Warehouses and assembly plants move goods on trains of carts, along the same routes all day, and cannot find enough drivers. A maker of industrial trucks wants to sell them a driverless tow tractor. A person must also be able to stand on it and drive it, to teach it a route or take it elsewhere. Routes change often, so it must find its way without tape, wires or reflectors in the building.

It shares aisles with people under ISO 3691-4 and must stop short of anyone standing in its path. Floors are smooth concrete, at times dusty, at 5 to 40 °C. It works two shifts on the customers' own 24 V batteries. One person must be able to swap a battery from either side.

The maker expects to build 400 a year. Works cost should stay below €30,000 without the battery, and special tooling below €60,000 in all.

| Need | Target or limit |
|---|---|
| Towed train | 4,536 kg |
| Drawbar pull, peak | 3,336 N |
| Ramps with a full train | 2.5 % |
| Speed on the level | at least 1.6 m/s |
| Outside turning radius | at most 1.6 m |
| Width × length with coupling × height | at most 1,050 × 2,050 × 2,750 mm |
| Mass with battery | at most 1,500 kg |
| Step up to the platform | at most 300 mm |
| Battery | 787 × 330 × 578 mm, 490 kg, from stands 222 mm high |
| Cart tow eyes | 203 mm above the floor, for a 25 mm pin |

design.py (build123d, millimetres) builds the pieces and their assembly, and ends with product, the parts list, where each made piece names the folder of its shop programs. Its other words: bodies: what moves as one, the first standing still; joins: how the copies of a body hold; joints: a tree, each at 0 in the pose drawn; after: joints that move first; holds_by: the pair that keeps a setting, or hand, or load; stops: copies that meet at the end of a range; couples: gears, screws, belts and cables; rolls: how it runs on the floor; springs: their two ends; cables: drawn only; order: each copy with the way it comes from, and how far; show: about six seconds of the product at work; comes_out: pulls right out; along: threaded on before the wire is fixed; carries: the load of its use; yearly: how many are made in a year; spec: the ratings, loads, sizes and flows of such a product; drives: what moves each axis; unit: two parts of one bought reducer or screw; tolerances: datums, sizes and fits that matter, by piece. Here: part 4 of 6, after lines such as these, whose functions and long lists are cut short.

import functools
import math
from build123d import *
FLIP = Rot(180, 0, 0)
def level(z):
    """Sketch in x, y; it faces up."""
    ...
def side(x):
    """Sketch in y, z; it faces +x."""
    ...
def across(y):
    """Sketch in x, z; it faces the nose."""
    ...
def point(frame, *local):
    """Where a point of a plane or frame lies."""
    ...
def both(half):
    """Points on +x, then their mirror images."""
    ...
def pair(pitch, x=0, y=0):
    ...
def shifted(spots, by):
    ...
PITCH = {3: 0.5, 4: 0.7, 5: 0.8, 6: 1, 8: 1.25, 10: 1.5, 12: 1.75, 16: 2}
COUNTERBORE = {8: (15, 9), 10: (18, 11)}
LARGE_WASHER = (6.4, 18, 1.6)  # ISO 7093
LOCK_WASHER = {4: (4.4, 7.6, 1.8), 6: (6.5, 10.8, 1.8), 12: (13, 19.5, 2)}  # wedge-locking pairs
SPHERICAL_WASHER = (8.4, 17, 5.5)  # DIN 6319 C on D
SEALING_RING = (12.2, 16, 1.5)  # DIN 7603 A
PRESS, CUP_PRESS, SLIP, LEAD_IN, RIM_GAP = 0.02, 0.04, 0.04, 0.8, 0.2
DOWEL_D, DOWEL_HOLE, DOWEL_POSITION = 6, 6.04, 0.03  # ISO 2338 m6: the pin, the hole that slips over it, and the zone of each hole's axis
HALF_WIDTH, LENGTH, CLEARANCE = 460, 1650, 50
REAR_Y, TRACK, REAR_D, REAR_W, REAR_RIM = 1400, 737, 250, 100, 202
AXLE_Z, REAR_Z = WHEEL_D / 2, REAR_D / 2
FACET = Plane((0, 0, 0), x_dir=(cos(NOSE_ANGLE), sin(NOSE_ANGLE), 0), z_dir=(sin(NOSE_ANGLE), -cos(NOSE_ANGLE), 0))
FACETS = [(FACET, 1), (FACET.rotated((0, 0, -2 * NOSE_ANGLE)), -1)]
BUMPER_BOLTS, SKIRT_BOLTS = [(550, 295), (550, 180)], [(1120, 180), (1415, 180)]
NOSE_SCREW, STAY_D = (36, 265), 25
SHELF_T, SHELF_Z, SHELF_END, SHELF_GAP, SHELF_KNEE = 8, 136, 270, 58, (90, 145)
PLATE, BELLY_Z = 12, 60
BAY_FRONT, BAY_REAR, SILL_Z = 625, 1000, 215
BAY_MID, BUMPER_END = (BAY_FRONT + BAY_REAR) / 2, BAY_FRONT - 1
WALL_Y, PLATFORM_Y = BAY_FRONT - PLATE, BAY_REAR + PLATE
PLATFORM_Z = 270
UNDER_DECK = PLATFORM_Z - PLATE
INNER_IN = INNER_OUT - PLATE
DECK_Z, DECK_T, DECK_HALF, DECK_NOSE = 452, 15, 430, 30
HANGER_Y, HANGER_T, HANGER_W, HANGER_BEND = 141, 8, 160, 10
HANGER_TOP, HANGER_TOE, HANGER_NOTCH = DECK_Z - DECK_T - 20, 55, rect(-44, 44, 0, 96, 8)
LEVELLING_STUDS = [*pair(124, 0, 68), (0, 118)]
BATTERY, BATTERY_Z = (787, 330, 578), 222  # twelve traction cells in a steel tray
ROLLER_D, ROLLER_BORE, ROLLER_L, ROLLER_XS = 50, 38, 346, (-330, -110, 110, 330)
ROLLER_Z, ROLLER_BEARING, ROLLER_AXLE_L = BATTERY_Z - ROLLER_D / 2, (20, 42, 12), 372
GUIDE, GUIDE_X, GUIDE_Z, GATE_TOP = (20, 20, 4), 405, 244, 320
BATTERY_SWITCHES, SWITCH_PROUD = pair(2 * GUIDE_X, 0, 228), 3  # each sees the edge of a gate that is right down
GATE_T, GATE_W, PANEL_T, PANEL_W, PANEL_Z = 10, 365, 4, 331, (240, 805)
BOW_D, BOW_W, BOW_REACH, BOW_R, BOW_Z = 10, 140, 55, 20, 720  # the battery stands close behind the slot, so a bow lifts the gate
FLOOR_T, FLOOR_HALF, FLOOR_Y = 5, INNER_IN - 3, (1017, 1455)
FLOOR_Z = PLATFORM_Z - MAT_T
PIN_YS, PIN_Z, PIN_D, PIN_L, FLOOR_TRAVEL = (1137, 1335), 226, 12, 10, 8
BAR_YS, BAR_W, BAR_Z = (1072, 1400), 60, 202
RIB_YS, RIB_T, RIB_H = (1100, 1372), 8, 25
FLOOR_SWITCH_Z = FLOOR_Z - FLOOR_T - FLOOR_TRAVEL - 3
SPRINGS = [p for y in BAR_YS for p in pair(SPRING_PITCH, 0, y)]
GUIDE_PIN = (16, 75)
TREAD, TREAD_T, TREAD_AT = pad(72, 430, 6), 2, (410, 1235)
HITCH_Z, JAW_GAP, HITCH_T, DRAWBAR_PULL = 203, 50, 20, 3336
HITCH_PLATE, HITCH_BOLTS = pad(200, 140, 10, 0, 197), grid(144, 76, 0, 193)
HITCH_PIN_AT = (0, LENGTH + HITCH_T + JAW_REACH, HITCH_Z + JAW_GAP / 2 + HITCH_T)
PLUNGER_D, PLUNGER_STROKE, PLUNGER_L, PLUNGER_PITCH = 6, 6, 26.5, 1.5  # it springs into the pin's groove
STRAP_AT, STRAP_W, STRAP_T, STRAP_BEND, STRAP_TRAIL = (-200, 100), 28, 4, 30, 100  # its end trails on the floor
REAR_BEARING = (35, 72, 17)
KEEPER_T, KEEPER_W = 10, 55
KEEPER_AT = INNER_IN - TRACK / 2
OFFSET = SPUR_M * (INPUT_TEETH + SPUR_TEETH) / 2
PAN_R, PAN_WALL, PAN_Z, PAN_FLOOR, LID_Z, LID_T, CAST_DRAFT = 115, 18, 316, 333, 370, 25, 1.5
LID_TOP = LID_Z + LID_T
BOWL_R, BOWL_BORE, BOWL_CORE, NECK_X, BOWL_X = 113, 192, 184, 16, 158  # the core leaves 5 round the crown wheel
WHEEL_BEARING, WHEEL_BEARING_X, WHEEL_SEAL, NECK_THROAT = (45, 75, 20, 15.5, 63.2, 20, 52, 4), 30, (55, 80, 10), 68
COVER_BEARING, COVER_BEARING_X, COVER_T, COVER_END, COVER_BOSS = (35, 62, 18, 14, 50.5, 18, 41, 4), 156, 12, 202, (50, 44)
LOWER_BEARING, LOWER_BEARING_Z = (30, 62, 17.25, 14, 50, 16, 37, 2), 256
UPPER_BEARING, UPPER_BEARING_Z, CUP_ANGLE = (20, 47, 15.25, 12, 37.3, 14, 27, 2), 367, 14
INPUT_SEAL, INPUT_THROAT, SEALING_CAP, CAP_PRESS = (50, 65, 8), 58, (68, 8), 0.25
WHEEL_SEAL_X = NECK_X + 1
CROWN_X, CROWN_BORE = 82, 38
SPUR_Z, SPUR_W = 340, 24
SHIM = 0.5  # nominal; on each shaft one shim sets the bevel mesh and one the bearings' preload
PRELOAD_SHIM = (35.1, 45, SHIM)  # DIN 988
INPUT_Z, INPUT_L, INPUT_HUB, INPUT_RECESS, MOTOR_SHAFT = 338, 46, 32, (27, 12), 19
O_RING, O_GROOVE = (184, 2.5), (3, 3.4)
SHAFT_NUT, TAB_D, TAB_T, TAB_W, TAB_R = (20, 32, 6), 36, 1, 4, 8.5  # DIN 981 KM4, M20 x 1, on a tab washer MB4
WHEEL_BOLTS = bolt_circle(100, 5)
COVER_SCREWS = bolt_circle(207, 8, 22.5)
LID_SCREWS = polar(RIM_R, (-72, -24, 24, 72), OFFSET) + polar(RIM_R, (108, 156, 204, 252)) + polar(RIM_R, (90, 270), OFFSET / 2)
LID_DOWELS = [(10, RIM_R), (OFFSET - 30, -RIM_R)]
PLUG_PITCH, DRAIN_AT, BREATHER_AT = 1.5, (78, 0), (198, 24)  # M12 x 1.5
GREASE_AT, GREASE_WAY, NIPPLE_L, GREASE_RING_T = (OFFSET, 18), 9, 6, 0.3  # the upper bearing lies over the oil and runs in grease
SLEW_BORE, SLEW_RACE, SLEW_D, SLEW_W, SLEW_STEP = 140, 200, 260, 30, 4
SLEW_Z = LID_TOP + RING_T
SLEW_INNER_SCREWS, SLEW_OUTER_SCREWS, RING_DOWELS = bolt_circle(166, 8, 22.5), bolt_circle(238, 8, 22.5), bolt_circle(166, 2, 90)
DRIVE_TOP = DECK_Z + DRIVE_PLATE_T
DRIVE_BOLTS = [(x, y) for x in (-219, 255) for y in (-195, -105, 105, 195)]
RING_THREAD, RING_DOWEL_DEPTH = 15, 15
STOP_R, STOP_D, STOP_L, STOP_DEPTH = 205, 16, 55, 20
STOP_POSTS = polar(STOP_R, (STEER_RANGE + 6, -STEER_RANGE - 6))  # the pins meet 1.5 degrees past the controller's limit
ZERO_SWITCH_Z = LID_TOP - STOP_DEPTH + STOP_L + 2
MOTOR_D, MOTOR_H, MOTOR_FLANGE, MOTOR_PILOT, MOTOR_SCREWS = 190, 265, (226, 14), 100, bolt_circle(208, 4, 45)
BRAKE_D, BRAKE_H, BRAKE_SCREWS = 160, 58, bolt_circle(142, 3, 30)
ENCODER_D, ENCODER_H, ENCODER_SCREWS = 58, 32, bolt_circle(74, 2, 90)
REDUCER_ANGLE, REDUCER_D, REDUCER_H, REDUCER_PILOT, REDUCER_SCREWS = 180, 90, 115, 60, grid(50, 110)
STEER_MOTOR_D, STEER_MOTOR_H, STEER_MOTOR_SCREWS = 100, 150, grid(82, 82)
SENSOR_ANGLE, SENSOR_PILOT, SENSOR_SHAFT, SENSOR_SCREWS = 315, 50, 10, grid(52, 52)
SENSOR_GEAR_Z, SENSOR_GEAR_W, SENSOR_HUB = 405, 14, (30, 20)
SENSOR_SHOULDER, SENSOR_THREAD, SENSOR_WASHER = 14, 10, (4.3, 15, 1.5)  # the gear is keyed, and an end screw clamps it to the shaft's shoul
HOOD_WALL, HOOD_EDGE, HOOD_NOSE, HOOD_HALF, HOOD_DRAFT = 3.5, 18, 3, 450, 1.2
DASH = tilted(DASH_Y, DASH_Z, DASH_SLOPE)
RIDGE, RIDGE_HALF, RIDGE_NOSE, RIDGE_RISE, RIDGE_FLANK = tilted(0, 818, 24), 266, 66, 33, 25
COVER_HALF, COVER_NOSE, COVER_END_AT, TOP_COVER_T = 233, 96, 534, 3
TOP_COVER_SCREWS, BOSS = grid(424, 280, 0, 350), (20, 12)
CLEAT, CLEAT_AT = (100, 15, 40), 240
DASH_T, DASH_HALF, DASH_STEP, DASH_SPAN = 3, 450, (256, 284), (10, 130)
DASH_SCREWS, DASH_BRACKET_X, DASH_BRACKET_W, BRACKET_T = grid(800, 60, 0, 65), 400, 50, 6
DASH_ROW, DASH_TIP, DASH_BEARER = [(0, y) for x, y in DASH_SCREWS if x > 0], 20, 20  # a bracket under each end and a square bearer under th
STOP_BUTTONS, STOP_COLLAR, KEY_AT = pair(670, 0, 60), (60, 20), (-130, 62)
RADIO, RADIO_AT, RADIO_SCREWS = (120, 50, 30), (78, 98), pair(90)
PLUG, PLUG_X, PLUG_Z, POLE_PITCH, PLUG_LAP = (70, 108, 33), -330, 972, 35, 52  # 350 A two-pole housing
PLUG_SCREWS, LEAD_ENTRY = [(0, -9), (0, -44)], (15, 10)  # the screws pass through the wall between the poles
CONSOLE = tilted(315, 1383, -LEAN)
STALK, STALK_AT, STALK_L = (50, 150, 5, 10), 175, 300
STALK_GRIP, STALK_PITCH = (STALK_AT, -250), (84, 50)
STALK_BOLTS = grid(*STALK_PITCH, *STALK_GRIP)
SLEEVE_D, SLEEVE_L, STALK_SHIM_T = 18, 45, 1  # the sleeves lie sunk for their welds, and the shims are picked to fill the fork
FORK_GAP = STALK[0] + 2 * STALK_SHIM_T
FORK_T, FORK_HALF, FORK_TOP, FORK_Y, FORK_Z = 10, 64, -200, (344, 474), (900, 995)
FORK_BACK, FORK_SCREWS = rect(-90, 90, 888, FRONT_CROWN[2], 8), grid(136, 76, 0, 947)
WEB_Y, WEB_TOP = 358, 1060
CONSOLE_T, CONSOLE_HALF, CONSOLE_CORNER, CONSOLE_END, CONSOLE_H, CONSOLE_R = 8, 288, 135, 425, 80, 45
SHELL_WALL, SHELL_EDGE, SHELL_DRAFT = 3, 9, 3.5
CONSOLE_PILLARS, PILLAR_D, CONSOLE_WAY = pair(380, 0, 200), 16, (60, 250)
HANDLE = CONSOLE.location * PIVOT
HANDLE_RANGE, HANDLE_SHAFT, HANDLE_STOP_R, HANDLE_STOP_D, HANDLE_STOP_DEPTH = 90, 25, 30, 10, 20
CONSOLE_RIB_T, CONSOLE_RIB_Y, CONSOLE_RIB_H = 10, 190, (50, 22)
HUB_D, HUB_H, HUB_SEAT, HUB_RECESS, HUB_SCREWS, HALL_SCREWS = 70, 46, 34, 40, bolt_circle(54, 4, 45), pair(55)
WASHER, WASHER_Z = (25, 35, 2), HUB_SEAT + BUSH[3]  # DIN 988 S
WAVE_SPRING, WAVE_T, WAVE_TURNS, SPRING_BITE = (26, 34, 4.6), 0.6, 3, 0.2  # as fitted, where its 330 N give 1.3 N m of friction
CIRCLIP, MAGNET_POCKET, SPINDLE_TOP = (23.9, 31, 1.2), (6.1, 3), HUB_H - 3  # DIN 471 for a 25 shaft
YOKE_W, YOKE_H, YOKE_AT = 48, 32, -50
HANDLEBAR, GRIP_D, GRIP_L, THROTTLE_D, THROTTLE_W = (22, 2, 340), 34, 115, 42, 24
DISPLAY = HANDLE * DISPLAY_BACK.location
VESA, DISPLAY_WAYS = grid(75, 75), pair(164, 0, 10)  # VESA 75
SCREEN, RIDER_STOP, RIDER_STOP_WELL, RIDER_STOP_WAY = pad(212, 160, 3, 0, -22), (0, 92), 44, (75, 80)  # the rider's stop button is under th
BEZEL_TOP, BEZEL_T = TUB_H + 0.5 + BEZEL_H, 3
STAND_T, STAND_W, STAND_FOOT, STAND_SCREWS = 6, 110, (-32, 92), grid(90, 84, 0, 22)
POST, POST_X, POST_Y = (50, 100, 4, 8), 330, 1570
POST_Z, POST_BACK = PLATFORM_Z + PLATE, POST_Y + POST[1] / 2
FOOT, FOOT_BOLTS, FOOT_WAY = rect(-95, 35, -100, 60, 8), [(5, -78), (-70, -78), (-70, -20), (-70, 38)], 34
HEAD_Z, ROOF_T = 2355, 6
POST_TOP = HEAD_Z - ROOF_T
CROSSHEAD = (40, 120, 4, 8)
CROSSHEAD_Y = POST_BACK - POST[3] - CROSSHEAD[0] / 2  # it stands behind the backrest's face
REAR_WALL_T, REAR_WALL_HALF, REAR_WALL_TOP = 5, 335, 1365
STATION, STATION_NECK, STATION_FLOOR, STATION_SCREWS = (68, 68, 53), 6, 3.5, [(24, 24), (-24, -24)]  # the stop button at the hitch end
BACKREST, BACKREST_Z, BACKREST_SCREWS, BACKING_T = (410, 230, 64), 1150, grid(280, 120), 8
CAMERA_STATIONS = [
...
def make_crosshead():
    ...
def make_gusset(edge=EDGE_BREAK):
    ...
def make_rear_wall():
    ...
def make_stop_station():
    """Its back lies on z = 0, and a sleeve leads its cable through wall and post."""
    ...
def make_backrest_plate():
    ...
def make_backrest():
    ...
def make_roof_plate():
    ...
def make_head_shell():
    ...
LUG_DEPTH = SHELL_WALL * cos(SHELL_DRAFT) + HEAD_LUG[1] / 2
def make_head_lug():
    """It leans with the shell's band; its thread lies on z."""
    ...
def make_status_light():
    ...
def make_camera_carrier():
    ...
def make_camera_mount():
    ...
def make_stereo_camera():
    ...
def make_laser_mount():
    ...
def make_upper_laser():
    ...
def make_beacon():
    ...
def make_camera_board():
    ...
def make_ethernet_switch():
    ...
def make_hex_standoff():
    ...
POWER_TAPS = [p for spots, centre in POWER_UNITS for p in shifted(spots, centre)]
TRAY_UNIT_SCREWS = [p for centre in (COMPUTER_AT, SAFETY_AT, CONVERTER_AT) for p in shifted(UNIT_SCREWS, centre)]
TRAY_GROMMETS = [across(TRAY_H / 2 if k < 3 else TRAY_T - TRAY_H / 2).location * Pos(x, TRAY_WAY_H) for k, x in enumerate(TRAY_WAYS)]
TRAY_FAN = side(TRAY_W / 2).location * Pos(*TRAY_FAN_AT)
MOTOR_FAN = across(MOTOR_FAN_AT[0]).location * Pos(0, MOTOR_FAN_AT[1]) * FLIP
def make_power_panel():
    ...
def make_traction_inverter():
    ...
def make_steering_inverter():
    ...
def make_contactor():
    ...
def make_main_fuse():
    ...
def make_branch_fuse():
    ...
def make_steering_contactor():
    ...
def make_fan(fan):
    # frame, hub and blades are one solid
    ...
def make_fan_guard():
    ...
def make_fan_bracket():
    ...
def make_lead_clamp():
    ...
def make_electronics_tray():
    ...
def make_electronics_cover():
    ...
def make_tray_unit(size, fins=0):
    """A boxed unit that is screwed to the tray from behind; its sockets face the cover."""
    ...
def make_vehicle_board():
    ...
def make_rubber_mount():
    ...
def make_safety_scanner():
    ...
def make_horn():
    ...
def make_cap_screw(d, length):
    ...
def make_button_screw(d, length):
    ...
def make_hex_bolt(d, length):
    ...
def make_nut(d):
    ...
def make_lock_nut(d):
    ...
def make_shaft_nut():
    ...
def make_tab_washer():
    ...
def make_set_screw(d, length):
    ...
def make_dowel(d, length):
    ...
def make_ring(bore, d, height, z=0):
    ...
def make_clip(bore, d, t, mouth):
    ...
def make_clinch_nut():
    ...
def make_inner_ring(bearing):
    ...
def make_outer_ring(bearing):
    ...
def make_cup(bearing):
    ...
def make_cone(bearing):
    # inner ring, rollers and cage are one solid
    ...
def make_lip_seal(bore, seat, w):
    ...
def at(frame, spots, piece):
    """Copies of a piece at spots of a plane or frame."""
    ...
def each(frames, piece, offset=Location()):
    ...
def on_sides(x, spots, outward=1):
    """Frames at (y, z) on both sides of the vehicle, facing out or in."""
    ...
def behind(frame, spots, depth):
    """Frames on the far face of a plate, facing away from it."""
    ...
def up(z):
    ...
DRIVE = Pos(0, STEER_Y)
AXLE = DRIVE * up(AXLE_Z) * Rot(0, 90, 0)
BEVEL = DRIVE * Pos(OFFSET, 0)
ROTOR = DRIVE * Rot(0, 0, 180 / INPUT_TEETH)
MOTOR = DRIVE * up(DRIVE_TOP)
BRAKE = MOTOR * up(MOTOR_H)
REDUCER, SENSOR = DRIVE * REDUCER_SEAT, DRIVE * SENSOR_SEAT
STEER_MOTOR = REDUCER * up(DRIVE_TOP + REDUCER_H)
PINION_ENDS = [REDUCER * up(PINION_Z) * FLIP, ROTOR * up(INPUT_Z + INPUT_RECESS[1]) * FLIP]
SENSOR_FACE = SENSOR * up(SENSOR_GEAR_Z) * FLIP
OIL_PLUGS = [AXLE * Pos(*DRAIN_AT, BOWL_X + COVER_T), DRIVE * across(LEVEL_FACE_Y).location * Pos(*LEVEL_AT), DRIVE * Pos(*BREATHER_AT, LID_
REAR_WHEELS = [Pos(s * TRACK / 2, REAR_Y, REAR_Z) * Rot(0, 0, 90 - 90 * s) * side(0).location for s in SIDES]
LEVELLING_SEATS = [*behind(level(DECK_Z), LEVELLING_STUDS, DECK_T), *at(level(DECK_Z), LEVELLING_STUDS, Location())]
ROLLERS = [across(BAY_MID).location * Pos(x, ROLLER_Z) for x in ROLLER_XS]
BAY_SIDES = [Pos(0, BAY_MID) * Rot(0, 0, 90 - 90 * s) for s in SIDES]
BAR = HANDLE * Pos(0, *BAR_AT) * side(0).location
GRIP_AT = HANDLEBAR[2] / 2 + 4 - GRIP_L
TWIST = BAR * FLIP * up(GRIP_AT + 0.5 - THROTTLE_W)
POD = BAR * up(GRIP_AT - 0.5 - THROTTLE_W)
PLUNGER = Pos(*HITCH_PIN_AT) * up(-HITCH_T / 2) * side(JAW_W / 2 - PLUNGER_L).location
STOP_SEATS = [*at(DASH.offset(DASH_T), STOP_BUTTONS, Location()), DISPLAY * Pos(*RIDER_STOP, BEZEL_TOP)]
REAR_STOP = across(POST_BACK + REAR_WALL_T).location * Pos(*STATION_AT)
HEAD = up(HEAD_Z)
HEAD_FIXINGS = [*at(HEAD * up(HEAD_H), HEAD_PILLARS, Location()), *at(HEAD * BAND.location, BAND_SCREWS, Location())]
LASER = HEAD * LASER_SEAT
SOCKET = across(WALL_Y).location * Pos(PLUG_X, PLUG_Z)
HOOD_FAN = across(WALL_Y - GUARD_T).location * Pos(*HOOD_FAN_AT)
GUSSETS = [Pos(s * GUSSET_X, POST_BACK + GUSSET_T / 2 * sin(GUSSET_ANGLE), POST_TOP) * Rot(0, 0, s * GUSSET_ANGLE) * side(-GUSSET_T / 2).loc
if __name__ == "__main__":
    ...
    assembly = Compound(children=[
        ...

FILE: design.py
        *each([up(SHELF_Z), up(SHELF_Z + SHELF_T) * Rot(0, 180, 0)], make_bumper_shelf()),  # Bumper shelf
        Location() * make_left_skirt(),  # Left skirt-1
        Location() * make_right_skirt(),  # Right skirt-1
        *each(on_sides(HALF_WIDTH, BUMPER_BOLTS + SKIRT_BOLTS), make_hex_bolt(12, 25)),  # Side bolt
        FACET.location * Pos(*NOSE_SCREW) * make_button_screw(10, 25),  # Nose screw-1

        DRIVE * make_gear_housing(),  # Gear housing-1
        BEVEL * up(AXLE_Z) * make_bevel_pinion(),  # Bevel pinion-1
        BEVEL * up(LOWER_RING_Z - SHIM) * make_ring(30.1, 42, SHIM),  # Pinion shim-1
        BEVEL * up(LOWER_RING_Z) * make_lower_distance_ring(),  # Lower distance ring-1
        BEVEL * up(LOWER_BEARING_Z) * make_cone(LOWER_BEARING),  # Lower bearing cone-1
        BEVEL * up(LOWER_BEARING_Z) * make_cup(LOWER_BEARING),  # Lower bearing cup-1
        BEVEL * up(LOWER_BEARING_Z + LOWER_BEARING[2]) * make_bevel_spacer(),  # Bevel spacer-1
        BEVEL * up(SPUR_Z) * make_spur_wheel(),  # Spur wheel-1
        BEVEL * up(SPUR_Z + SPUR_HUB) * make_ring(20.1, 28, SHIM),  # Upper shim-1
        BEVEL * up(UPPER_BEARING_Z) * make_grease_ring(),  # Grease ring-1
        BEVEL * up(UPPER_CUP_Z) * FLIP * make_cone(UPPER_BEARING),  # Upper bearing cone-1
        BEVEL * up(UPPER_CUP_Z) * FLIP * make_cup(UPPER_BEARING),  # Upper bearing cup-1
        BEVEL * up(NUT_Z) * FLIP * make_upper_distance_ring(),  # Upper distance ring-1
        BEVEL * up(NUT_Z) * make_tab_washer(),  # Tab washer-1
        BEVEL * up(NUT_Z + TAB_T) * make_shaft_nut(),  # Shaft nut-1
        AXLE * make_wheel_shaft(),  # Wheel shaft-1
        AXLE * up(WHEEL_SEAL_X) * make_lip_seal(*WHEEL_SEAL),  # Wheel seal-1
        AXLE * up(WHEEL_BEARING_X + WHEEL_BEARING[2]) * FLIP * make_cone(WHEEL_BEARING),  # Wheel bearing cone-1
        AXLE * up(WHEEL_BEARING_X + WHEEL_BEARING[2]) * FLIP * make_cup(WHEEL_BEARING),  # Wheel bearing cup-1
        *each([AXLE * Rot(0, 0, a) for a in (0, 180)], make_key(CROWN_BORE), up(CROWN_KEY_X)),  # Crown key
        AXLE * up(CROWN_X - SHIM) * make_ring(38.1, 48, SHIM),  # Crown shim-1
        AXLE * up(OFFSET) * make_crown_wheel(),  # Crown wheel-1
        AXLE * up(COVER_RING_X - SHIM) * make_ring(*PRELOAD_SHIM),  # Preload shim-1
        AXLE * up(COVER_RING_X) * make_cover_distance_ring(),  # Cover distance ring-1
        AXLE * make_side_cover(),  # Side cover-1
        AXLE * up(COVER_X + O_GROOVE[0] + O_GROOVE[1] / 2) * Torus(sum(O_RING) / 2, O_RING[1] / 2),  # Cover O-ring-1
        *at(AXLE * up(BOWL_X + COVER_T), COVER_SCREWS, make_cap_screw(8, 25)),  # Side cover screw
        *each(OIL_PLUGS[:2], make_ring(*SEALING_RING)),  # Drain washer
        OIL_PLUGS[0] * up(SEALING_RING[2]) * make_screw_plug(8),  # Drain plug-1
        OIL_PLUGS[1] * up(SEALING_RING[2]) * make_screw_plug(8),  # Level plug-1
        AXLE * up(COVER_BEARING_X) * make_cone(COVER_BEARING),  # Cover bearing cone-1
        AXLE * up(COVER_BEARING_X) * make_cup(COVER_BEARING),  # Cover bearing cup-1
        AXLE * up(SHAFT_END) * make_shaft_washer(),  # Shaft washer-1
        AXLE * up(SHAFT_END + SHAFT_WASHER[2][1] + LOCK_WASHER[12][2]) * make_hex_bolt(12, 25),  # Shaft bolt-1
        AXLE * up(CAP_X) * make_turned(pin(SEALING_CAP[0] + CAP_PRESS, 0, SEALING_CAP[1])),  # Sealing cap-1
        AXLE * make_drive_hub(),  # Drive hub-1
        AXLE * make_drive_tyre(),  # Drive tyre-1
        *each([*behind(AXLE, WHEEL_BOLTS, -WEB_X), AXLE * up(SHAFT_END + SHAFT_WASHER[2][1])], make_ring(*LOCK_WASHER[12])),  # Lock washer
        *each(behind(AXLE, WHEEL_BOLTS, LOCK_WASHER[12][2] - WEB_X), make_hex_bolt(12, 30)),  # Wheel bolt
        DRIVE * up(LID_Z) * make_gearbox_lid(),  # Gearbox lid-1
        *at(DRIVE * up(LID_Z - 10), LID_DOWELS, make_dowel(DOWEL_D, 20)),  # Lid dowel
        *at(DRIVE * up(LID_TOP - COUNTERBORE[8][1]), LID_SCREWS, make_cap_screw(8, 30)),  # Lid screw
        OIL_PLUGS[2] * make_ring(*SEALING_RING),  # Breather washer-1
        OIL_PLUGS[2] * up(SEALING_RING[2]) * make_screw_plug(14),  # Breather-1
        DRIVE * up(LID_Z) * across(-PAN_R).location * Pos(*GREASE_AT) * make_grease_nipple(),  # Grease nipple-1
        ROTOR * up(INPUT_Z) * make_input_pinion(),  # Input pinion-1
        DRIVE * up(LID_TOP) * FLIP * make_lip_seal(*INPUT_SEAL),  # Input seal-1

        DRIVE * up(LID_TOP) * make_ring_gear(),  # Ring gear-1
        *at(DRIVE * up(LID_TOP - RING_DOWEL_DEPTH), RING_DOWELS, make_dowel(DOWEL_D, 30)),  # Ring dowel
        DRIVE * up(SLEW_Z) * make_slewing_inner(),  # Slewing ring inner-1
        DRIVE * up(SLEW_Z + SLEW_STEP) * make_slewing_outer(),  # Slewing ring outer-1
        *at(DRIVE * up(SLEW_Z + SLEW_W - COUNTERBORE[10][1]), SLEW_INNER_SCREWS, make_cap_screw(10, 55)),  # Ring screw
        DRIVE * up(DECK_Z) * make_drive_plate(),  # Drive plate-1
        *at(MOTOR * up(-COUNTERBORE[10][1]), SLEW_OUTER_SCREWS, make_cap_screw(10, 25)),  # Slewing screw
        *at(MOTOR, DRIVE_BOLTS, make_hex_bolt(12, 35)),  # Drive bolt
        *at(DRIVE, [(STOP_R, 0, LID_TOP - STOP_DEPTH), *[(*p, DRIVE_TOP - STOP_L) for p in STOP_POSTS]], make_dowel(STOP_D, STOP_L)),  # Steering stop
        MOTOR * make_traction_motor(),  # Traction motor-1
        ROTOR * up(DRIVE_TOP) * make_traction_rotor(),  # Traction rotor-1
        *at(MOTOR * up(MOTOR_FLANGE[1]), MOTOR_SCREWS, make_cap_screw(8, 30)),  # Motor screw
        *each([ROTOR * up(MOTOR_KEY_Z), ROTOR * up(DRIVE_TOP + BRAKE_KEY_Z)], make_key(MOTOR_SHAFT)),  # Motor key
        BRAKE * make_brake(),  # Brake-1
        ROTOR * up(DRIVE_TOP + MOTOR_H) * make_brake_disc(),  # Brake disc-1
        *at(BRAKE * up(BRAKE_H), BRAKE_SCREWS, make_cap_screw(8, 70)),  # Brake screw
        BRAKE * up(BRAKE_H) * make_motor_encoder(),  # Motor encoder-1
        BRAKE * up(BRAKE_H) * make_motor_encoder_hub(),  # Motor encoder hub-1
        *at(BRAKE * up(BRAKE_H + 3), ENCODER_SCREWS, make_cap_screw(4, 10)),  # Motor encoder screw
        REDUCER * up(DRIVE_TOP) * make_reducer(),  # Steering reducer-1
        REDUCER * up(DRIVE_TOP) * make_reducer_output(),  # Reducer output-1
        REDUCER * up(DRIVE_TOP) * make_reducer_input(),  # Reducer input-1
        *at(REDUCER * up(DRIVE_TOP + 12), REDUCER_SCREWS, make_cap_screw(8, 25)),  # Reducer screw
        REDUCER * up(PINION_Z) * make_steering_pinion(),  # Steering pinion-1
        *each(PINION_ENDS, make_pinion_washer()),  # Pinion washer
        *each(PINION_ENDS, make_ring(*LOCK_WASHER[6]), up(PINION_WASHER[2][1])),  # Pinion lock washer
        *each(PINION_ENDS, make_cap_screw(6, 16), up(PINION_WASHER[2][1] + LOCK_WASHER[6][2])),  # Pinion screw
        STEER_MOTOR * make_steering_motor(),  # Steering motor-1
        STEER_MOTOR * make_steering_rotor(),  # Steering rotor-1
        *at(STEER_MOTOR * up(10), STEER_MOTOR_SCREWS, make_cap_screw(6, 20)),  # Steering motor screw
        SENSOR * up(DRIVE_TOP) * make_steering_encoder(),  # Steering encoder-1
        SENSOR * up(DRIVE_TOP) * make_encoder_shaft(),  # Steering encoder shaft-1
        *at(SENSOR * up(DRIVE_TOP + 6), SENSOR_SCREWS, make_cap_screw(5, 16)),  # Steering encoder screw
        SENSOR * up(SENSOR_GEAR_Z) * make_sensor_gear(),  # Sensor gear-1
        SENSOR * up(SENSOR_KEY_Z) * make_key(SENSOR_SHAFT),  # Sensor gear key-1
        SENSOR_FACE * make_ring(*SENSOR_WASHER),  # Sensor gear washer-1
        SENSOR_FACE * up(SENSOR_WASHER[2]) * make_ring(*LOCK_WASHER[4]),  # Sensor gear lock washer-1
        SENSOR_FACE * up(SENSOR_WASHER[2] + LOCK_WASHER[4][2]) * make_cap_screw(4, 12),  # Sensor gear screw-1
        DRIVE * Pos(STOP_R, 0, ZERO_SWITCH_Z) * make_proximity_switch(),  # Zero switch-1

        *each(REAR_WHEELS, make_rear_hub()),  # Rear hub
        *each(REAR_WHEELS, make_rear_tyre()),  # Rear tyre
        *each([w * up(z) for w in REAR_WHEELS for z in (REAR_W / 2 - REAR_BEARING[2], -REAR_W / 2)], make_inner_ring(REAR_BEARING)),  # Rear bearing inner
        *each([w * up(z) for w in REAR_WHEELS for z in (REAR_W / 2 - REAR_BEARING[2], -REAR_W / 2)], make_outer_ring(REAR_BEARING)),  # Rear bearing outer
        *each(REAR_WHEELS, make_inner_spacer(), up(REAR_BEARING[2] - REAR_W / 2)),  # Inner spacer
        *each(REAR_WHEELS, make_outer_spacer(), FLIP * up(REAR_W / 2)),  # Outer spacer
        *each(REAR_WHEELS, make_rear_axle()),  # Rear axle
        *each(REAR_WHEELS, make_keeper(), up(KEEPER_AT - KEEPER_T)),  # Keeper
        *each(REAR_WHEELS, make_ring(*LOCK_WASHER[12]), up(KEEPER_AT - KEEPER_T) * FLIP),  # Lock washer
        *each(REAR_WHEELS, make_hex_bolt(12, 35), up(KEEPER_AT - KEEPER_T - LOCK_WASHER[12][2]) * FLIP),  # Keeper screw

        up(FLOOR_Z) * make_floor_plate(),  # Floor plate-1
        *each([across(y + RIB_T / 2).location for y in RIB_YS], make_floor_rib(), Pos(0, FLOOR_Z - FLOOR_T)),  # Floor rib
        *at(level(FLOOR_Z - FLOOR_T - GUIDE_PIN[1]), SPRINGS, make_spring_guide()),  # Spring guide
        *at(level(BAR_Z), SPRINGS, make_floor_spring()),  # Floor spring
        *each(on_sides(INNER_IN, [(y, PIN_Z) for y in PIN_YS], -1), make_shoulder_screw()),  # Floor pin
        up(FLOOR_Z) * make_mat(),  # Mat-1
        *each([Pos(0, y, FLOOR_SWITCH_Z) for y in BAR_YS], make_proximity_switch(), FLIP),  # Floor switch
        *at(level(PLATFORM_Z), both([TREAD_AT]), make_step_tread()),  # Step tread
        across(LENGTH + HITCH_T).location * make_hitch_plate(),  # Hitch plate-1
        Pos(0, LENGTH + HITCH_T, HITCH_Z + JAW_GAP / 2) * make_upper_jaw(),  # Upper jaw-1
        Pos(0, LENGTH + HITCH_T, HITCH_Z - JAW_GAP / 2 - HITCH_T) * make_lower_jaw(),  # Lower jaw-1
        *each(behind(across(LENGTH), HITCH_BOLTS, HITCH_T), make_hex_bolt(16, 40)),  # Hitch bolt
        Pos(*HITCH_PIN_AT) * make_hitch_pin(),  # Hitch pin-1
        PLUNGER * make_plunger_body(),  # Plunger body-1
        PLUNGER * make_plunger(),  # Plunger-1
        Pos(STRAP_AT[0], LENGTH) * make_static_strap(),  # Static strap-1
        *each(behind(across(LENGTH), [STRAP_AT], STRAP_T), make_hex_bolt(8, 16)),  # Strap screw

        *each(ROLLERS, make_roller(), up(-ROLLER_L / 2)),  # Roller
        *each(ROLLERS, make_roller_axle(), up(-ROLLER_AXLE_L / 2)),  # Roller axle
        *each([r * up(z) for r in ROLLERS for z in (ROLLER_L / 2 - ROLLER_BEARING[2], -ROLLER_L / 2)], make_turned(sleeve(*ROLLER_BEARING))),  # Roller bearing
        Pos(0, BAY_MID, BATTERY_Z) * make_battery(),  # Battery-1
        *each(BAY_SIDES, make_gate(), side(GUIDE_X - GATE_T / 2).location),  # Gate
        *each(BAY_SIDES, make_side_panel(), side(GUIDE_X - GATE_T / 2 - PANEL_T).location),  # Side panel
        *each(BAY_SIDES, make_gate_handle(), side(GUIDE_X - GATE_T / 2).location * Pos(0, BOW_Z)),  # Gate handle

        across(WALL_Y).location * make_power_panel(),  # Power panel-1
        *at(POWER, POWER_SCREWS, make_cap_screw(8, 20)),  # Power panel screw
        POWER.location * Pos(*INVERTER_AT) * make_traction_inverter(),  # Traction inverter-1
        POWER.location * Pos(*SERVO_AT) * make_steering_inverter(),  # Steering inverter-1
        POWER.location * Pos(*CONTACTOR_AT) * make_contactor(),  # Line contactor-1
        POWER.location * Pos(*FUSE_AT) * make_main_fuse(),  # Main fuse-1
        POWER.location * Pos(*BRANCH_AT) * make_branch_fuse(),  # Steering fuse-1
        POWER.location * Pos(*CONTROL_FUSE_AT) * make_branch_fuse(),  # Control fuse-1
        POWER.location * Pos(*RELAY_AT) * make_steering_contactor(),  # Steering contactor-1
        *at(POWER.offset(BASE_T), POWER_TAPS, make_cap_screw(6, 16)),  # Power unit screw
        SOCKET * make_battery_socket(),  # Battery socket-1
        SOCKET * make_battery_plug(),  # Battery plug-1
        *at(SOCKET * up(PLUG[2]), PLUG_SCREWS, make_cap_screw(6, 45)),  # Socket screw
        across(WALL_Y).location * Pos(*CLAMP_AT) * make_lead_clamp(),  # Lead clamp-1
        across(WALL_Y).location * Pos(*CLAMP_AT, CLAMP[2]) * make_hex_bolt(8, 35),  # Clamp screw-1
        *at(TRAY, DAMPERS, make_rubber_mount()),  # Rubber mount
        TRAY * make_electronics_tray(),  # Electronics tray-1
        *at(TRAY * up(TRAY_T), DAMPERS, make_lock_nut(6)),  # Tray nut
        *each([*behind(TRAY * up(TRAY_D), LIP_SCREWS, TRAY_T), *behind(TRAY * TRAY_FAN, fan_screws(SMALL_FAN), TRAY_T)], make_clinch_nut()),  # Clinch nut
        TRAY * TRAY_FAN * make_fan(SMALL_FAN),  # Tray fan-1
        *at(TRAY * TRAY_FAN * up(SMALL_FAN[1]), fan_screws(SMALL_FAN), make_cap_screw(4, 30)),  # Tray fan screw
        HOOD_FAN * up(-GUARD_T) * make_fan_guard(),  # Finger guard-1
        MOTOR * make_fan_bracket(),  # Fan bracket-1
        *at(MOTOR * up(FAN_BRACKET_T), FAN_FOOT_SCREWS, make_cap_screw(6, 16)),  # Fan bracket screw

        *each([HOOD_FAN, MOTOR * MOTOR_FAN], make_fan(FAN)),  # Fan
        *each([f * Pos(*p, FAN[1]) for f in (HOOD_FAN, MOTOR * MOTOR_FAN) for p in fan_screws(FAN)], make_cap_screw(4, 45)),  # Fan screw
        *each([TRAY * g for g in TRAY_GROMMETS], make_grommet(GROMMET, TRAY_T)),  # Tray grommet
        TRAY * Pos(*COMPUTER_AT, TRAY_T) * make_tray_unit(COMPUTER, 12),  # Navigation computer-1
        TRAY * Pos(*SAFETY_AT, TRAY_T) * make_tray_unit(SAFETY),  # Safety controller-1
        TRAY * Pos(*CONVERTER_AT, TRAY_T) * make_tray_unit(CONVERTER, 6),  # Converter-1
        *each(behind(TRAY, TRAY_UNIT_SCREWS, 0), make_button_screw(4, 10)),  # Tray unit screw
        *at(TRAY * Pos(*BOARD_AT), BOARD_HOLES, make_ring(3, 4.2, STANDOFF_H)),  # Clinch standoff
        TRAY * Pos(*BOARD_AT, STANDOFF_H) * make_vehicle_board(),  # Vehicle board-1
        *at(TRAY * Pos(*BOARD_AT, STANDOFF_H + BOARD_T), BOARD_HOLES, make_cap_screw(3, 6)),  # Vehicle board screw
        TRAY * up(TRAY_D) * make_electronics_cover(),  # Electronics cover-1
        *at(TRAY * up(TRAY_D + TRAY_T), LIP_SCREWS, make_button_screw(4, 8)),  # Electronics cover screw
        Location() * make_scanner_hanger(),  # Scanner hanger-1
        *each(behind(level(HANGER_TOP), LEVELLING_STUDS, HANGER_T), make_hex_bolt(8, 60)),  # Levelling screw
        *each(LEVELLING_SEATS, make_ring(*SPHERICAL_WASHER)),  # Spherical washer
        *each(LEVELLING_SEATS, make_nut(8), up(SPHERICAL_WASHER[2])),  # Levelling nut
        Pos(0, HANGER_Y - SCANNER[1] / 2, SCANNER_Z) * make_safety_scanner(),  # Safety scanner-1
        *each(behind(across(HANGER_Y), shifted(SCANNER_SCREWS, (0, SCANNER_Z)), HANGER_T), make_cap_screw(5, 16)),  # Scanner screw
        Pos(*HORN_AT, DECK_Z) * make_horn(),  # Horn-1
        *at(across(BAY_FRONT + SWITCH_PROUD), BATTERY_SWITCHES, make_proximity_switch()),  # Battery switch
        *each([MOTOR * Pos(STOP_R, 0), *[Pos(0, y, BAR_Z) for y in BAR_YS], *at(across(WALL_Y), BATTERY_SWITCHES, Location())], make_thin_nut()),  # Thin nut

        Location() * make_hood(),  # Hood-1
        *each([Pos(0, HOOD_NOSE) * f.location * Pos(s * CLEAT_AT - CLEAT[0] / 2, DECK_Z - DECK_T - 1 - CLEAT[1] / 2, -HOOD_WALL - CLEAT[2] / 2) * Rot(0, 90, 0) for f, s in FACETS], make_hood_cleat()),  # Hood cleat
        *at(RIDGE.offset(-HOOD_WALL), TOP_COVER_SCREWS, make_cover_boss()),  # Cover boss
        *at(RIDGE.offset(-HOOD_WALL), TOP_COVER_SCREWS, make_ring(5, 6, 8, -8)),  # Cover insert
        RIDGE.location * make_top_cover(),  # Top cover-1
        *at(RIDGE.offset(TOP_COVER_T), TOP_COVER_SCREWS, make_button_screw(5, 16)),  # Top cover screw
        DASH.location * make_dash(),  # Dash-1
        *at(DASH.offset(DASH_T), DASH_SCREWS + [(*p, RIDGE_RISE) for p in DASH_ROW], make_button_screw(6, 14)),  # Dash screw
        *each(STOP_SEATS, make_panel_device(*STOP_COLLAR)),  # Stop button
        *each(STOP_SEATS, make_stop_knob(), up(STOP_COLLAR[1])),  # Stop knob
        DASH.location * Pos(*KEY_AT, RIDGE_RISE + DASH_T) * make_key_switch(),  # Key switch-1
        *each([*behind(DASH, STOP_BUTTONS, 0), *behind(DASH, [KEY_AT], -RIDGE_RISE), *behind(HEAD * SOUNDER, [(0, 0)], SHELL_WALL)], make_panel_nut()),  # Panel nut
        DASH.location * Pos(*RADIO_AT, RIDGE_RISE + DASH_T) * make_radio(),  # Radio-1
        *each(behind(DASH, shifted(RADIO_SCREWS, RADIO_AT), -RIDGE_RISE), make_button_screw(4, 10)),  # Radio screw

        across(WALL_Y).location * make_fork_back(),  # Fork back-1
        *each([side(x).location for x in (FORK_GAP / 2, -FORK_GAP / 2 - FORK_T)], make_fork_cheek()),  # Fork cheek
        across(WEB_Y).location * make_fork_web(),  # Fork web-1
        BEARER.location * make_dash_bearer(),  # Dash bearer-1
        *at(across(WALL_Y - PLATE), FORK_SCREWS, make_hex_bolt(10, 25)),  # Fork screw
        CONSOLE.location * Pos(0, STALK_AT, -STALK_L) * make_stalk(),  # Stalk-1
        *at(CONSOLE.location * side(-SLEEVE_L / 2).location, STALK_BOLTS, make_stalk_sleeve()),  # Stalk sleeve
        CONSOLE.location * Pos(0, STALK_AT, -STALK_L) * make_cable_grip(),  # Cable grip-1
        *each([CONSOLE.location * side(x).location * Pos(*STALK_GRIP) for x in (STALK[0] / 2, -FORK_GAP / 2)], make_stalk_shim()),  # Stalk shim
        *at(CONSOLE.location * side(FORK_GAP / 2 + FORK_T).location, STALK_BOLTS, make_hex_bolt(10, 85)),  # Stalk bolt
        *each(behind(CONSOLE.location * side(0).location, STALK_BOLTS, FORK_GAP / 2 + FORK_T), make_lock_nut(10)),  # Stalk nut
        CONSOLE.location * make_console_plate(),  # Console plate-1
        *each([CONSOLE.location * side(x).location for x in (STALK[0] / 2, -STALK[0] / 2 - CONSOLE_RIB_T)], make_console_rib()),  # Console rib
        *at(CONSOLE.offset(CONSOLE_T), CONSOLE_PILLARS, make_console_pillar()),  # Console pillar
        CONSOLE.location * make_console_shell(),  # Console shell-1
        *each([*behind(CONSOLE, CONSOLE_PILLARS, 0), *at(CONSOLE, CONSOLE_PILLARS, up(CONSOLE_H + LARGE_WASHER[2]))], make_button_screw(6, 16)),  # Console screw
        *at(CONSOLE.offset(CONSOLE_H), CONSOLE_PILLARS, make_ring(*LARGE_WASHER)),  # Console washer
        CONSOLE.location * Pos(*CONSOLE_WAY, CONSOLE_H - SHELL_WALL) * make_grommet(SMALL_GROMMET, SHELL_WALL),  # Console grommet-1
        HANDLE * make_handle_housing(),  # Handle housing-1
        *each(behind(HANDLE, HUB_SCREWS, CONSOLE_T), make_button_screw(5, 16)),  # Handle housing screw
        *each([HANDLE, HANDLE * up(HUB_SEAT) * FLIP], make_bush()),  # Handle bush
        HANDLE * make_handle_shaft(),  # Handle shaft-1
        HANDLE * up(COLLAR_Z) * make_friction_washer(),  # Friction washer-1
        *each([HANDLE * up(z) for z in (WASHER_Z, COLLAR_Z + WAVE_SPRING[2])], make_ring(*WASHER)),  # Handle washer
        HANDLE * up(CLIP_Z) * make_clip(*CIRCLIP, 4),  # Handle clip-1
        HANDLE * up(SPINDLE_TOP - MAGNET_POCKET[1]) * make_turned(pin(6, 0, 3, 0.2)),  # Handle magnet-1
        HANDLE * up(HUB_H) * make_handle_sensor(),  # Handle sensor-1
        *at(HANDLE * up(HUB_H + 4), HALL_SCREWS, make_cap_screw(4, 12)),  # Handle sensor screw
        HANDLE * make_handle_yoke(),  # Handle yoke-1
        HANDLE * Pos(0, HANDLE_STOP_R, YOKE_Z[1] - HANDLE_STOP_DEPTH) * make_dowel(HANDLE_STOP_D, 2 * HANDLE_STOP_DEPTH),  # Handle stop-1
        HANDLE * side(-YOKE_PIN_L / 2).location * Pos(0, YOKE_AT) * make_dowel(CROSS_PIN, YOKE_PIN_L),  # Yoke pin-1
        BAR * side(-YOKE_PIN_L / 2).location * make_dowel(CROSS_PIN, YOKE_PIN_L),  # Cross pin-1
        BAR * make_handlebar(),  # Handlebar-1
        BAR * up(GRIP_AT) * make_grip(0.97 * HANDLEBAR[0]),  # Left grip-1
        TWIST * make_throttle_body(),  # Throttle body-1
        POD * make_switch_pod(),  # Switch pod-1
        *each([TWIST, POD], make_set_screw(4, 10), Pos((HANDLEBAR[0] - SLIP) / 2 + 10, 0, THROTTLE_W / 2) * Rot(0, 90, 0)),  # Set screw
        TWIST * up(THROTTLE_W) * make_grip(HANDLEBAR[0] + 0.2),  # Throttle grip-1
        HANDLE * make_display_stand(),  # Display stand-1
        *each(behind(HANDLE, STAND_SCREWS, CONSOLE_T), make_button_screw(6, 14)),  # Stand screw
        DISPLAY * make_display_shell(),  # Display shell-1
        DISPLAY * make_touch_panel(),  # Touch panel-1
        *each(behind(STOP_SEATS[2], [(0, 0)], BEZEL_T), make_panel_nut()),  # Panel nut
        DISPLAY * Pos(*RIDER_STOP_WAY) * make_grommet(LEAD_GROMMET, SHELL_WALL),  # Display grommet-1
        *each(behind(DISPLAY, VESA, STAND_T), make_button_screw(4, 16)),  # Display screw

        Pos(POST_X, POST_Y, PLATFORM_Z) * make_post_foot(),  # Post foot-1
        Pos(-POST_X, POST_Y, POST_Z) * Rot(0, 180, 0) * make_post_foot(),  # Post foot-2
        *at(level(POST_Z), both(shifted(FOOT_BOLTS, (POST_X, POST_Y))), make_hex_bolt(12, 25)),  # Foot bolt
        *each([Pos(POST_X, POST_Y, POST_TOP) * Rot(0, 180, 0), Pos(-POST_X, POST_Y, POST_Z)], make_post()),  # Post
        Pos(-POST_X, POST_Y, UNDER_DECK) * make_foot_bush(),  # Foot bush-1
        side(POST[0] / 2 - POST_X).location * Pos(CROSSHEAD_Y, POST_TOP - CROSSHEAD[1] / 2) * make_crosshead(),  # Crosshead-1
        *each(GUSSETS, make_gusset()),  # Gusset
        across(POST_BACK + REAR_WALL_T).location * make_rear_wall(),  # Rear wall-1
        REAR_STOP * make_stop_station(),  # Stop station-1
        REAR_STOP * FLIP * up(STATION[2] + STATION_NECK) * make_stop_knob(),  # Station knob-1
        *each(behind(REAR_STOP, STATION_SCREWS, STATION_FLOOR), make_button_screw(4, 8)),  # Station screw
        across(POST_BACK).location * Pos(0, BACKREST_Z) * make_backrest_plate(),  # Backrest plate-1
        across(POST_BACK - BACKING_T).location * Pos(0, BACKREST_Z) * make_backrest(),  # Backrest-1
        *each(behind(across(POST_BACK), shifted(BACKREST_SCREWS, (0, BACKREST_Z)), REAR_WALL_T), make_hex_bolt(6, 12)),  # Backrest screw
        up(POST_TOP) * make_roof_plate(),  # Roof plate-1
        *at(HEAD * BAND.offset(-LUG_DEPTH).location, BAND_SCREWS, make_head_lug()),  # Head lug
        Pos(*HEAD_WAY, POST_TOP) * make_twin_grommet([(x, TRUNK_D) for x, _ in TRUNK_LANES]),  # Trunk grommet-1
        HEAD * make_camera_carrier(),  # Camera carrier-1
        *at(level(POST_TOP), CARRIER_DOWELS, make_dowel(6, 16)),  # Carrier dowel
        *at(level(HEAD_Z + CARRIER_T), HEAD_PILLARS, make_head_pillar()),  # Head pillar
        *each(behind(HEAD, HEAD_PILLARS, ROOF_T), make_button_screw(6, 30)),  # Carrier screw
        *each([HEAD * station for station, _ in CAMERA_STATIONS], make_camera_mount()),  # Camera mount
        *each([HEAD * station * Pos(*p, CARRIER_T + MOUNT_T) for station, _ in CAMERA_STATIONS for p in MOUNT_SCREWS], make_cap_screw(5, 12)),  # Mount screw
        *each([HEAD * camera for camera in CAMERAS], make_stereo_camera()),  # Stereo camera
        *each([f for camera in CAMERAS for f in behind(HEAD * camera, pair(CAMERA_PITCH), MOUNT_T)], make_cap_screw(4, 10)),  # Camera screw
        *at(HEAD * Pos(0, CAMERA_BOARD_Y, CARRIER_T), CAMERA_BOARD_HOLES, make_hex_standoff()),  # Hex standoff
        HEAD * Pos(0, CAMERA_BOARD_Y, CARRIER_T + 10) * make_camera_board(),  # Camera board-1
        *at(HEAD * Pos(0, CAMERA_BOARD_Y, CARRIER_T + 10 + BOARD_T), CAMERA_BOARD_HOLES, make_cap_screw(3, 6)),  # Camera board screw
        HEAD * Pos(*NETWORK_AT, CARRIER_T) * make_ethernet_switch(),  # Ethernet switch-1
        *at(HEAD * Pos(*NETWORK_AT, CARRIER_T + NETWORK_FOOT), NETWORK_SCREWS, make_cap_screw(5, 12)),  # Mount screw
        HEAD * make_head_shell(),  # Head shell-1
        *each(HEAD_FIXINGS, make_ring(*LARGE_WASHER)),  # Head washer
        *each(HEAD_FIXINGS, make_button_screw(6, 16), up(LARGE_WASHER[2])),  # Head screw
        *each([HEAD * light for light in LIGHTS], make_status_light()),  # Status light
        *each([f for light in LIGHTS for f in behind(HEAD * light, LIGHT_SCREWS, SHELL_WALL)], make_button_screw(4, 8)),  # Status light screw
        HEAD * SOUNDER * make_panel_device(32, 6),  # Sounder-1
        HEAD * make_laser_mount(),  # Laser mount-1
        *at(HEAD * up(LASER_T), LASER_MOUNT_SCREWS, make_button_screw(5, 10)),  # Laser mount screw
        LASER * make_upper_laser(),  # Upper laser-1
        *each(behind(LASER, LASER_SCREWS, LASER_T), make_button_screw(5, 12)),  # Laser screw
        Pos(*BEACON_AT, POST_TOP) * FLIP * make_beacon(),  # Beacon-1
        *each(behind(Pos(*BEACON_AT, POST_TOP), BEACON_SCREWS, BEACON_FOOT), make_button_screw(5, 10)),  # Beacon screw
    ])


# ================================================================ bill of materials
BLACK, BLACK_PLASTIC, BLUE, ZINC, ALUMINIUM = "#1b1b1e paint", "#222226 plastic", "#0a9fdc plastic", "zinc steel", "aluminium"
STEEL, ALLOY, BENT_ALLOY = "mild steel S235", "aluminium 6061-T6", "aluminium 5052-H32"


def made(material, finish, *names):
    return {n: {"folder": n.lower().replace(" ", "_"), "material": material, "finish": finish} for n in names}


def standard(size, *names, **more):
    return {n: {"bought": size, **more} for n in names}


def bought(what, finish, material, grams, *threads):
    return {"bought": what, "finish": finish, "material": material, "grams": grams, "threads": [t for group in threads for t in group]}


def threads(d, spots, start, end, male=False, pitch=None, plane=Plane.XY):
    return [{"male": male, "d": d, "pitch": pitch or PITCH[d], "from": point(plane, *p, start), "to": point(plane, *p, end)} for p in spots]


def stud(d, start, end, pitch=None):
    return threads(d, [(0, 0)], start, end, True, pitch)


def bearing(inner, outer, what, grams):
    share = 0.3 if "taper" in what else 0.55
    return {inner: bought(what, "steel", "bearing steel 100Cr6", (1 - share) * grams), outer: bought(what, "steel", "bearing steel 100Cr6", share * grams)}


TRACTION_MOTOR = "induction motor 24 V 4 kW 2240 rpm with temperature sensor"
MOTOR_BRAKE = "spring-applied disc brake 24 V 40 W 32 N m"
MOTOR_ENCODER = "hollow-shaft safety encoder 24 V PL d, 1024 lines, two outputs"
STEERING_REDUCER = "planetary reducer 45.56:1 size 90, splined output on taper rollers for 7 kN radial"
STEERING_MOTOR = "servo motor 24 V 600 W 3000 rpm with a two-output encoder"
STEERING_ENCODER = "absolute multiturn safety encoder 58 mm 24 V PL d, CANopen Safety"
SLEWING_RING = "sealed four-point slewing bearing 140x260x30"
CONNECTOR = "two-pole battery connector 24 V 350 A"
STOP_BUTTON = "emergency stop button 22 mm 24 V, two NC contacts"
STOP_STATION = "emergency stop button in a surface box, 24 V, two NC contacts"
THROTTLE = "two-channel twist throttle 24 V with return spring"
INDEXING_PLUNGER = "spring-loaded indexing plunger M12x1.5, hardened 6 pin"
PANEL_THREAD, PLUG_THREAD = stud(22, 0, -14, 1.5), stud(12, 0, -14, PLUG_PITCH)
COLLAR_THREAD = threads(4, [(0, THROTTLE_W / 2)], THROTTLE_D / 2, HANDLEBAR[0] / 2, plane=side(0))

PIECES = {
    **made(STEEL, BLACK, "Side rail", "Front bulkhead", "Rear bulkhead", "Bay floor", "Cable duct", "Roller comb", "Gate guide", "Drive cheek", "Drive deck",
           "Scanner hanger", "Nose stay", "Dash bracket", "Inner rail", "Spring bar", "Conduit", "Tail plate", "Rear deck", "Bumper", "Bumper bar", "Left skirt",
           "Right skirt", "Floor plate", "Spring guide", "Hitch plate", "Gate", "Side panel", "Fork back", "Fork cheek", "Fork web", "Stalk",
           "Console plate", "Display stand", "Post foot", "Post", "Crosshead", "Gusset", "Rear wall", "Backrest plate", "Roof plate", "Battery stop",
           "Upper jaw", "Lower jaw", "Stay post", "Stalk sleeve", "Laser mount", "Bumper shelf", "Battery ramp", "Gate handle", "Floor rib",
           "Console rib", "Coupler tab", "Fan bracket", "Dash bearer", "Head lug"),
    **made(STEEL, ZINC, "Keeper", "Roller", "Roller axle", "Inner spacer", "Outer spacer"),
    **made("structural steel S355", ZINC, "Drive plate", "Gearbox lid"),
    **made("steel DC01", BLACK, "Dash"),
    **made("galvanised steel DX51D", ZINC, "Electronics tray", "Electronics cover", "Stalk shim"),
    **made("steel C45", "blackened steel", "Bevel spacer", "Shaft washer", "Pinion washer", "Sensor gear",
           "Lower distance ring", "Upper distance ring", "Cover distance ring"),
    **made("steel C45", ZINC, "Rear axle"),
    **made("alloy steel 42CrMo4", "blackened steel", "Wheel shaft", "Ring gear"),
    **made("alloy steel 42CrMo4", ZINC, "Hitch pin"),
    **made("case-hardening steel 16MnCr5", "steel", "Spur wheel", "Input pinion", "Steering pinion"),
    **made("stainless steel 303", "stainless steel", "Handle shaft"),  # austenitic, so that it does not short the magnet in its end
    **made("stainless steel 304", "stainless steel", "Handlebar"),
    **made("spring steel", "blackened steel", "Floor spring"),
    **made("ductile iron", "dark grey paint", "Gear housing", "Side cover"),
    **made("cast iron", "dark grey paint", "Drive hub", "Rear hub"),
    **made(ALLOY, ALUMINIUM, "Power panel", "Camera carrier", "Console pillar", "Head pillar"),
    **made(ALLOY, BLACK, "Handle housing", "Handle yoke"),
    **made(BENT_ALLOY, BLACK, "Camera mount"),
    **made("ABS", BLUE, "Hood"),
    **made("ABS", BLACK_PLASTIC, "Top cover", "Hood cleat", "Cover boss", "Console shell", "Display shell", "Head shell"),
    **made("foam", "black rubber", "Backrest"),
    **made("rubber", "black rubber", "Mat", "Cable grip"),
    **made("rubber", "#b8623f plastic", "Drive tyre", "Rear tyre"),  # cast polyurethane of 92 Shore A
    **made("rubber", "#c9bb45 plastic", "Step tread"),
    **made("FR4", "green plastic", "Vehicle board", "Camera board"),

    **standard("ISO4017 M16x40", "Hitch bolt"),
    **standard("ISO4017 M12x35", "Drive bolt", "Keeper screw"),
    **standard("ISO4017 M12x30", "Wheel bolt"),
    **standard("ISO4017 M12x25", "Side bolt", "Shaft bolt", finish=ZINC),
    **standard("ISO4017 M12x25", "Foot bolt", finish="blackened steel"),
    **standard("ISO4017 M10x85", "Stalk bolt", finish="blackened steel"),
    **standard("ISO4017 M10x25", "Fork screw"),
    **standard("ISO4017 M8x60", "Levelling screw"),
    **standard("ISO4017 M8x35", "Clamp screw"),
    **standard("ISO4017 M8x16", "Strap screw"),
    **standard("ISO4017 M6x12", "Backrest screw"),
    **standard("ISO4762 M10x55", "Ring screw"),
    **standard("ISO4762 M10x25", "Slewing screw"),
    **standard("ISO4762 M8x70", "Brake screw"),
    **standard("ISO4762 M8x30", "Lid screw", "Motor screw"),
    **standard("ISO4762 M8x25", "Side cover screw", "Reducer screw"),
    **standard("ISO4762 M8x20", "Power panel screw"),
    **standard("ISO4762 M6x45", "Socket screw"),
    **standard("ISO4762 M6x20", "Steering motor screw"),
    **standard("ISO4762 M6x16", "Pinion screw", "Power unit screw", "Fan bracket screw"),
    **standard("ISO4762 M5x16", "Steering encoder screw", "Scanner screw"),
    **standard("ISO4762 M5x12", "Mount screw"),
    **standard("ISO4762 M4x45", "Fan screw"),
    **standard("ISO4762 M4x30", "Tray fan screw"),
    **standard("ISO4762 M4x12", "Handle sensor screw", "Sensor gear screw"),
    **standard("ISO4762 M4x10", "Motor encoder screw", "Camera screw"),
    **standard("ISO4762 M3x6", "Vehicle board screw", "Camera board screw"),
    **standard("ISO7380 M10x25", "Nose screw", finish=ZINC),
    **standard("ISO7380 M6x30", "Carrier screw", finish="blackened steel"),
    **standard("ISO7380 M6x16", "Console screw", "Head screw", finish="blackened steel"),
    **standard("ISO7380 M6x14", "Stand screw", "Dash screw", finish="blackened steel"),
    **standard("ISO7380 M5x16", "Top cover screw", "Handle housing screw", finish="blackened steel"),
    **standard("ISO7380 M5x12", "Laser screw", finish="blackened steel"),
    **standard("ISO7380 M5x10", "Laser mount screw", "Beacon screw", finish="blackened steel"),
    **standard("ISO7380 M4x16", "Display screw", finish="blackened steel"),
    **standard("ISO7380 M4x10", "Tray unit screw", "Radio screw"),
    **standard("ISO7380 M4x8", "Electronics cover screw", "Station screw", "Status light screw"),
    **standard("ISO4026 M4x10", "Set screw"),
    **standard("ISO4032 M8", "Levelling nut"),
    **standard("ISO7040 M10", "Stalk nut"),
    **standard("ISO7040 M6", "Tray nut"),
    **standard("ISO2338 6x30", "Ring dowel"),
    **standard("ISO2338 6x20", "Lid dowel"),
    **standard("ISO2338 6x16", "Carrier dowel"),
    **standard("MAGNET 6x3", "Handle magnet"),  # magnetised across its diameter; 58 mT at the sensor's face
    **standard("ORING 184x2.5", "Cover O-ring"),
    **standard("BEARING 6004", "Roller bearing"),
    **standard("CLINCH M4", "Clinch nut"),
    **standard("STANDOFF M3x8", "Clinch standoff"),
    **standard("INSERT M5x8", "Cover insert"),

    **bearing("Lower bearing cone", "Lower bearing cup", "taper roller bearing 30206", 200),
    **bearing("Upper bearing cone", "Upper bearing cup", "taper roller bearing 30204", 125),
    **bearing("Wheel bearing cone", "Wheel bearing cup", "taper roller bearing 32009", 340),
    **bearing("Cover bearing cone", "Cover bearing cup", "taper roller bearing 32007", 220),
    **bearing("Rear bearing inner", "Rear bearing outer", "sealed ball bearing 6207-2RS", 290),
    "Slewing ring inner": bought(SLEWING_RING, "steel", "steel", 3400),
    "Slewing ring outer": bought(SLEWING_RING, "steel", "steel", 4800, threads(10, SLEW_OUTER_SCREWS, SLEW_W, 0)),
    # a gear cutter supplies the bevel pair to drawing, as a lapped set
    "Bevel pinion": bought("bevel pinion shaft, module 4, 10 teeth, hardened and lapped", "steel", "steel", 900, stud(SHAFT_NUT[0], *[z - AXLE_Z for z in BEVEL_THREAD], 1)),
    "Crown wheel": bought("bevel crown wheel, module 4, 45 teeth, hardened and lapped", "steel", "steel", 3600),
    "Sensor gear key": bought("parallel key DIN 6885 A 3x3x16", "steel", "steel C45", 1),
    "Motor key": bought("parallel key DIN 6885 A 6x6x32", "steel", "steel C45", 9),
    "Crown key": bought("parallel key DIN 6885 A 10x8x63", "steel", "steel C45", 38),
    "Pinion shim": bought("shim ring DIN 988 30x42x0.5", "steel", "steel", 3),
    "Upper shim": bought("shim ring DIN 988 20x28x0.5", "steel", "steel", 1),
    "Crown shim": bought("shim ring 38x48x0.5", "steel", "steel", 3),
    "Preload shim": bought("shim ring DIN 988 35x45x0.5", "steel", "steel", 2),
    "Lock washer": bought("wedge-locking washer pair for M12", ZINC, "steel", 3),
    "Pinion lock washer": bought("wedge-locking washer pair for M6", ZINC, "steel", 1),
    "Sensor gear lock washer": bought("wedge-locking washer pair for M4", ZINC, "steel", 0.4),
    "Sensor gear washer": bought("large washer for M4, 15 across", ZINC, "steel", 2),
    "Spherical washer": bought("spherical washer and conical seat DIN 6319 for M8", ZINC, "steel", 7),  # the pair is drawn as one ring
    "Steering stop": bought("hardened dowel pin ISO 8734 16x55", "steel", "bearing steel 100Cr6", 86),
    "Handle stop": bought("hardened dowel pin ISO 8734 10x40", "steel", "bearing steel 100Cr6", 25),
    **{n: bought("coiled spring pin ISO 8750 5x45", "blackened steel", "spring steel", 5) for n in ("Yoke pin", "Cross pin")},  # drawn solid
    "Handle washer": bought("support washer DIN 988 S 25x35x2", "steel", "spring steel", 7),
    "Friction washer": {**bought("crest-to-crest wave spring washer 26x34, 8.4 free, 330 N at 4.6", "steel", "spring steel", 6), "flexible": True},
    "Handle clip": {**bought("circlip DIN 471 for a 25 shaft", "blackened steel", "spring steel", 2), "flexible": True},
    "Plunger body": bought(INDEXING_PLUNGER, "blackened steel", "steel", 22, stud(12, PLUNGER_L, 0, PLUNGER_PITCH)),
    "Plunger": bought(INDEXING_PLUNGER, "blackened steel", "steel", 16),
    "Tab washer": bought("tab lock washer MB4", "steel", "steel", 3),
    "Shaft nut": bought("slotted shaft nut KM4, M20x1", "steel", "steel", 19, threads(SHAFT_NUT[0], [(0, 0)], 0, SHAFT_NUT[2], pitch=1)),
    "Grease ring": bought("Nilos sealing ring 30204 AV", ZINC, "steel", 4),
    "Grease nipple": bought("grease nipple DIN 71412 A M10x1", ZINC, "steel", 7, stud(10, 0, -NIPPLE_L, 1)),
    "Wheel seal": bought("lip seal 55x80x10", "black rubber", "rubber NBR", 40),
    "Input seal": bought("lip seal 50x65x8", "black rubber", "rubber NBR", 20),
    "Sealing cap": bought("sealing end cap 68x8", "black rubber", "rubber NBR", 30),
    "Drain plug": bought("magnetic drain plug M12x1.5", ZINC, "steel", 28, PLUG_THREAD),
    "Level plug": bought("screw plug M12x1.5", ZINC, "steel", 26, PLUG_THREAD),
    "Breather": bought("filler and breather plug M12x1.5", "brass", "brass", 30, PLUG_THREAD),
    **{n: bought("copper washer DIN 7603 A 12x16", "copper", "copper", 1) for n in ("Drain washer", "Breather washer")},
    "Traction motor": bought(TRACTION_MOTOR, ALUMINIUM, "aluminium", 22000, threads(8, BRAKE_SCREWS, MOTOR_H, MOTOR_H - 18)),
    "Traction rotor": bought(TRACTION_MOTOR, "steel", "steel", 12000, threads(6, [(0, 0)], ROTOR_END, ROTOR_END + END_THREAD)),
    "Brake": bought(MOTOR_BRAKE, ZINC, "steel", 5600, threads(4, ENCODER_SCREWS, BRAKE_H, BRAKE_H - 10)),
    "Brake disc": bought(MOTOR_BRAKE, "steel", "steel", 600),
    "Motor encoder": bought(MOTOR_ENCODER, BLACK, "aluminium", 170),
    "Motor encoder hub": bought(MOTOR_ENCODER, "steel", "steel", 40),
    "Steering reducer": bought(STEERING_REDUCER, ALUMINIUM, "steel", 3600, threads(6, STEER_MOTOR_SCREWS, REDUCER_H, REDUCER_H - 16)),
    "Reducer output": bought(STEERING_REDUCER, "steel", "steel", 500, threads(6, [(0, 0)], OUTPUT_END, OUTPUT_END + END_THREAD)),
    "Reducer input": bought(STEERING_REDUCER, "steel", "steel", 150),
    "Steering motor": bought(STEERING_MOTOR, ALUMINIUM, "aluminium", 3200),
    "Steering rotor": bought(STEERING_MOTOR, "steel", "steel", 1300),

    "Steering encoder": bought(STEERING_ENCODER, BLACK, "aluminium", 330),
    "Steering encoder shaft": bought(STEERING_ENCODER, "steel", "steel", 60, threads(4, [(0, 0)], SENSOR_END, SENSOR_END + SENSOR_THREAD)),
    **{n: bought(f"inductive proximity switch M12x1 24 V, range {reach}, NO and NC outputs", "nickel", "brass", 35, stud(12, 55, 0, 1))
       for n, reach in (("Zero switch", 4), ("Floor switch", 8), ("Battery switch", 6))},
    "Thin nut": bought("thin nut M12x1", "nickel", "brass", 4, threads(12, [(0, 0)], 0, 4, pitch=1)),
    "Floor pin": bought("shoulder screw ISO 7379, shoulder 12, thread M10", "blackened steel", "steel", 30, stud(10, 0, -16)),
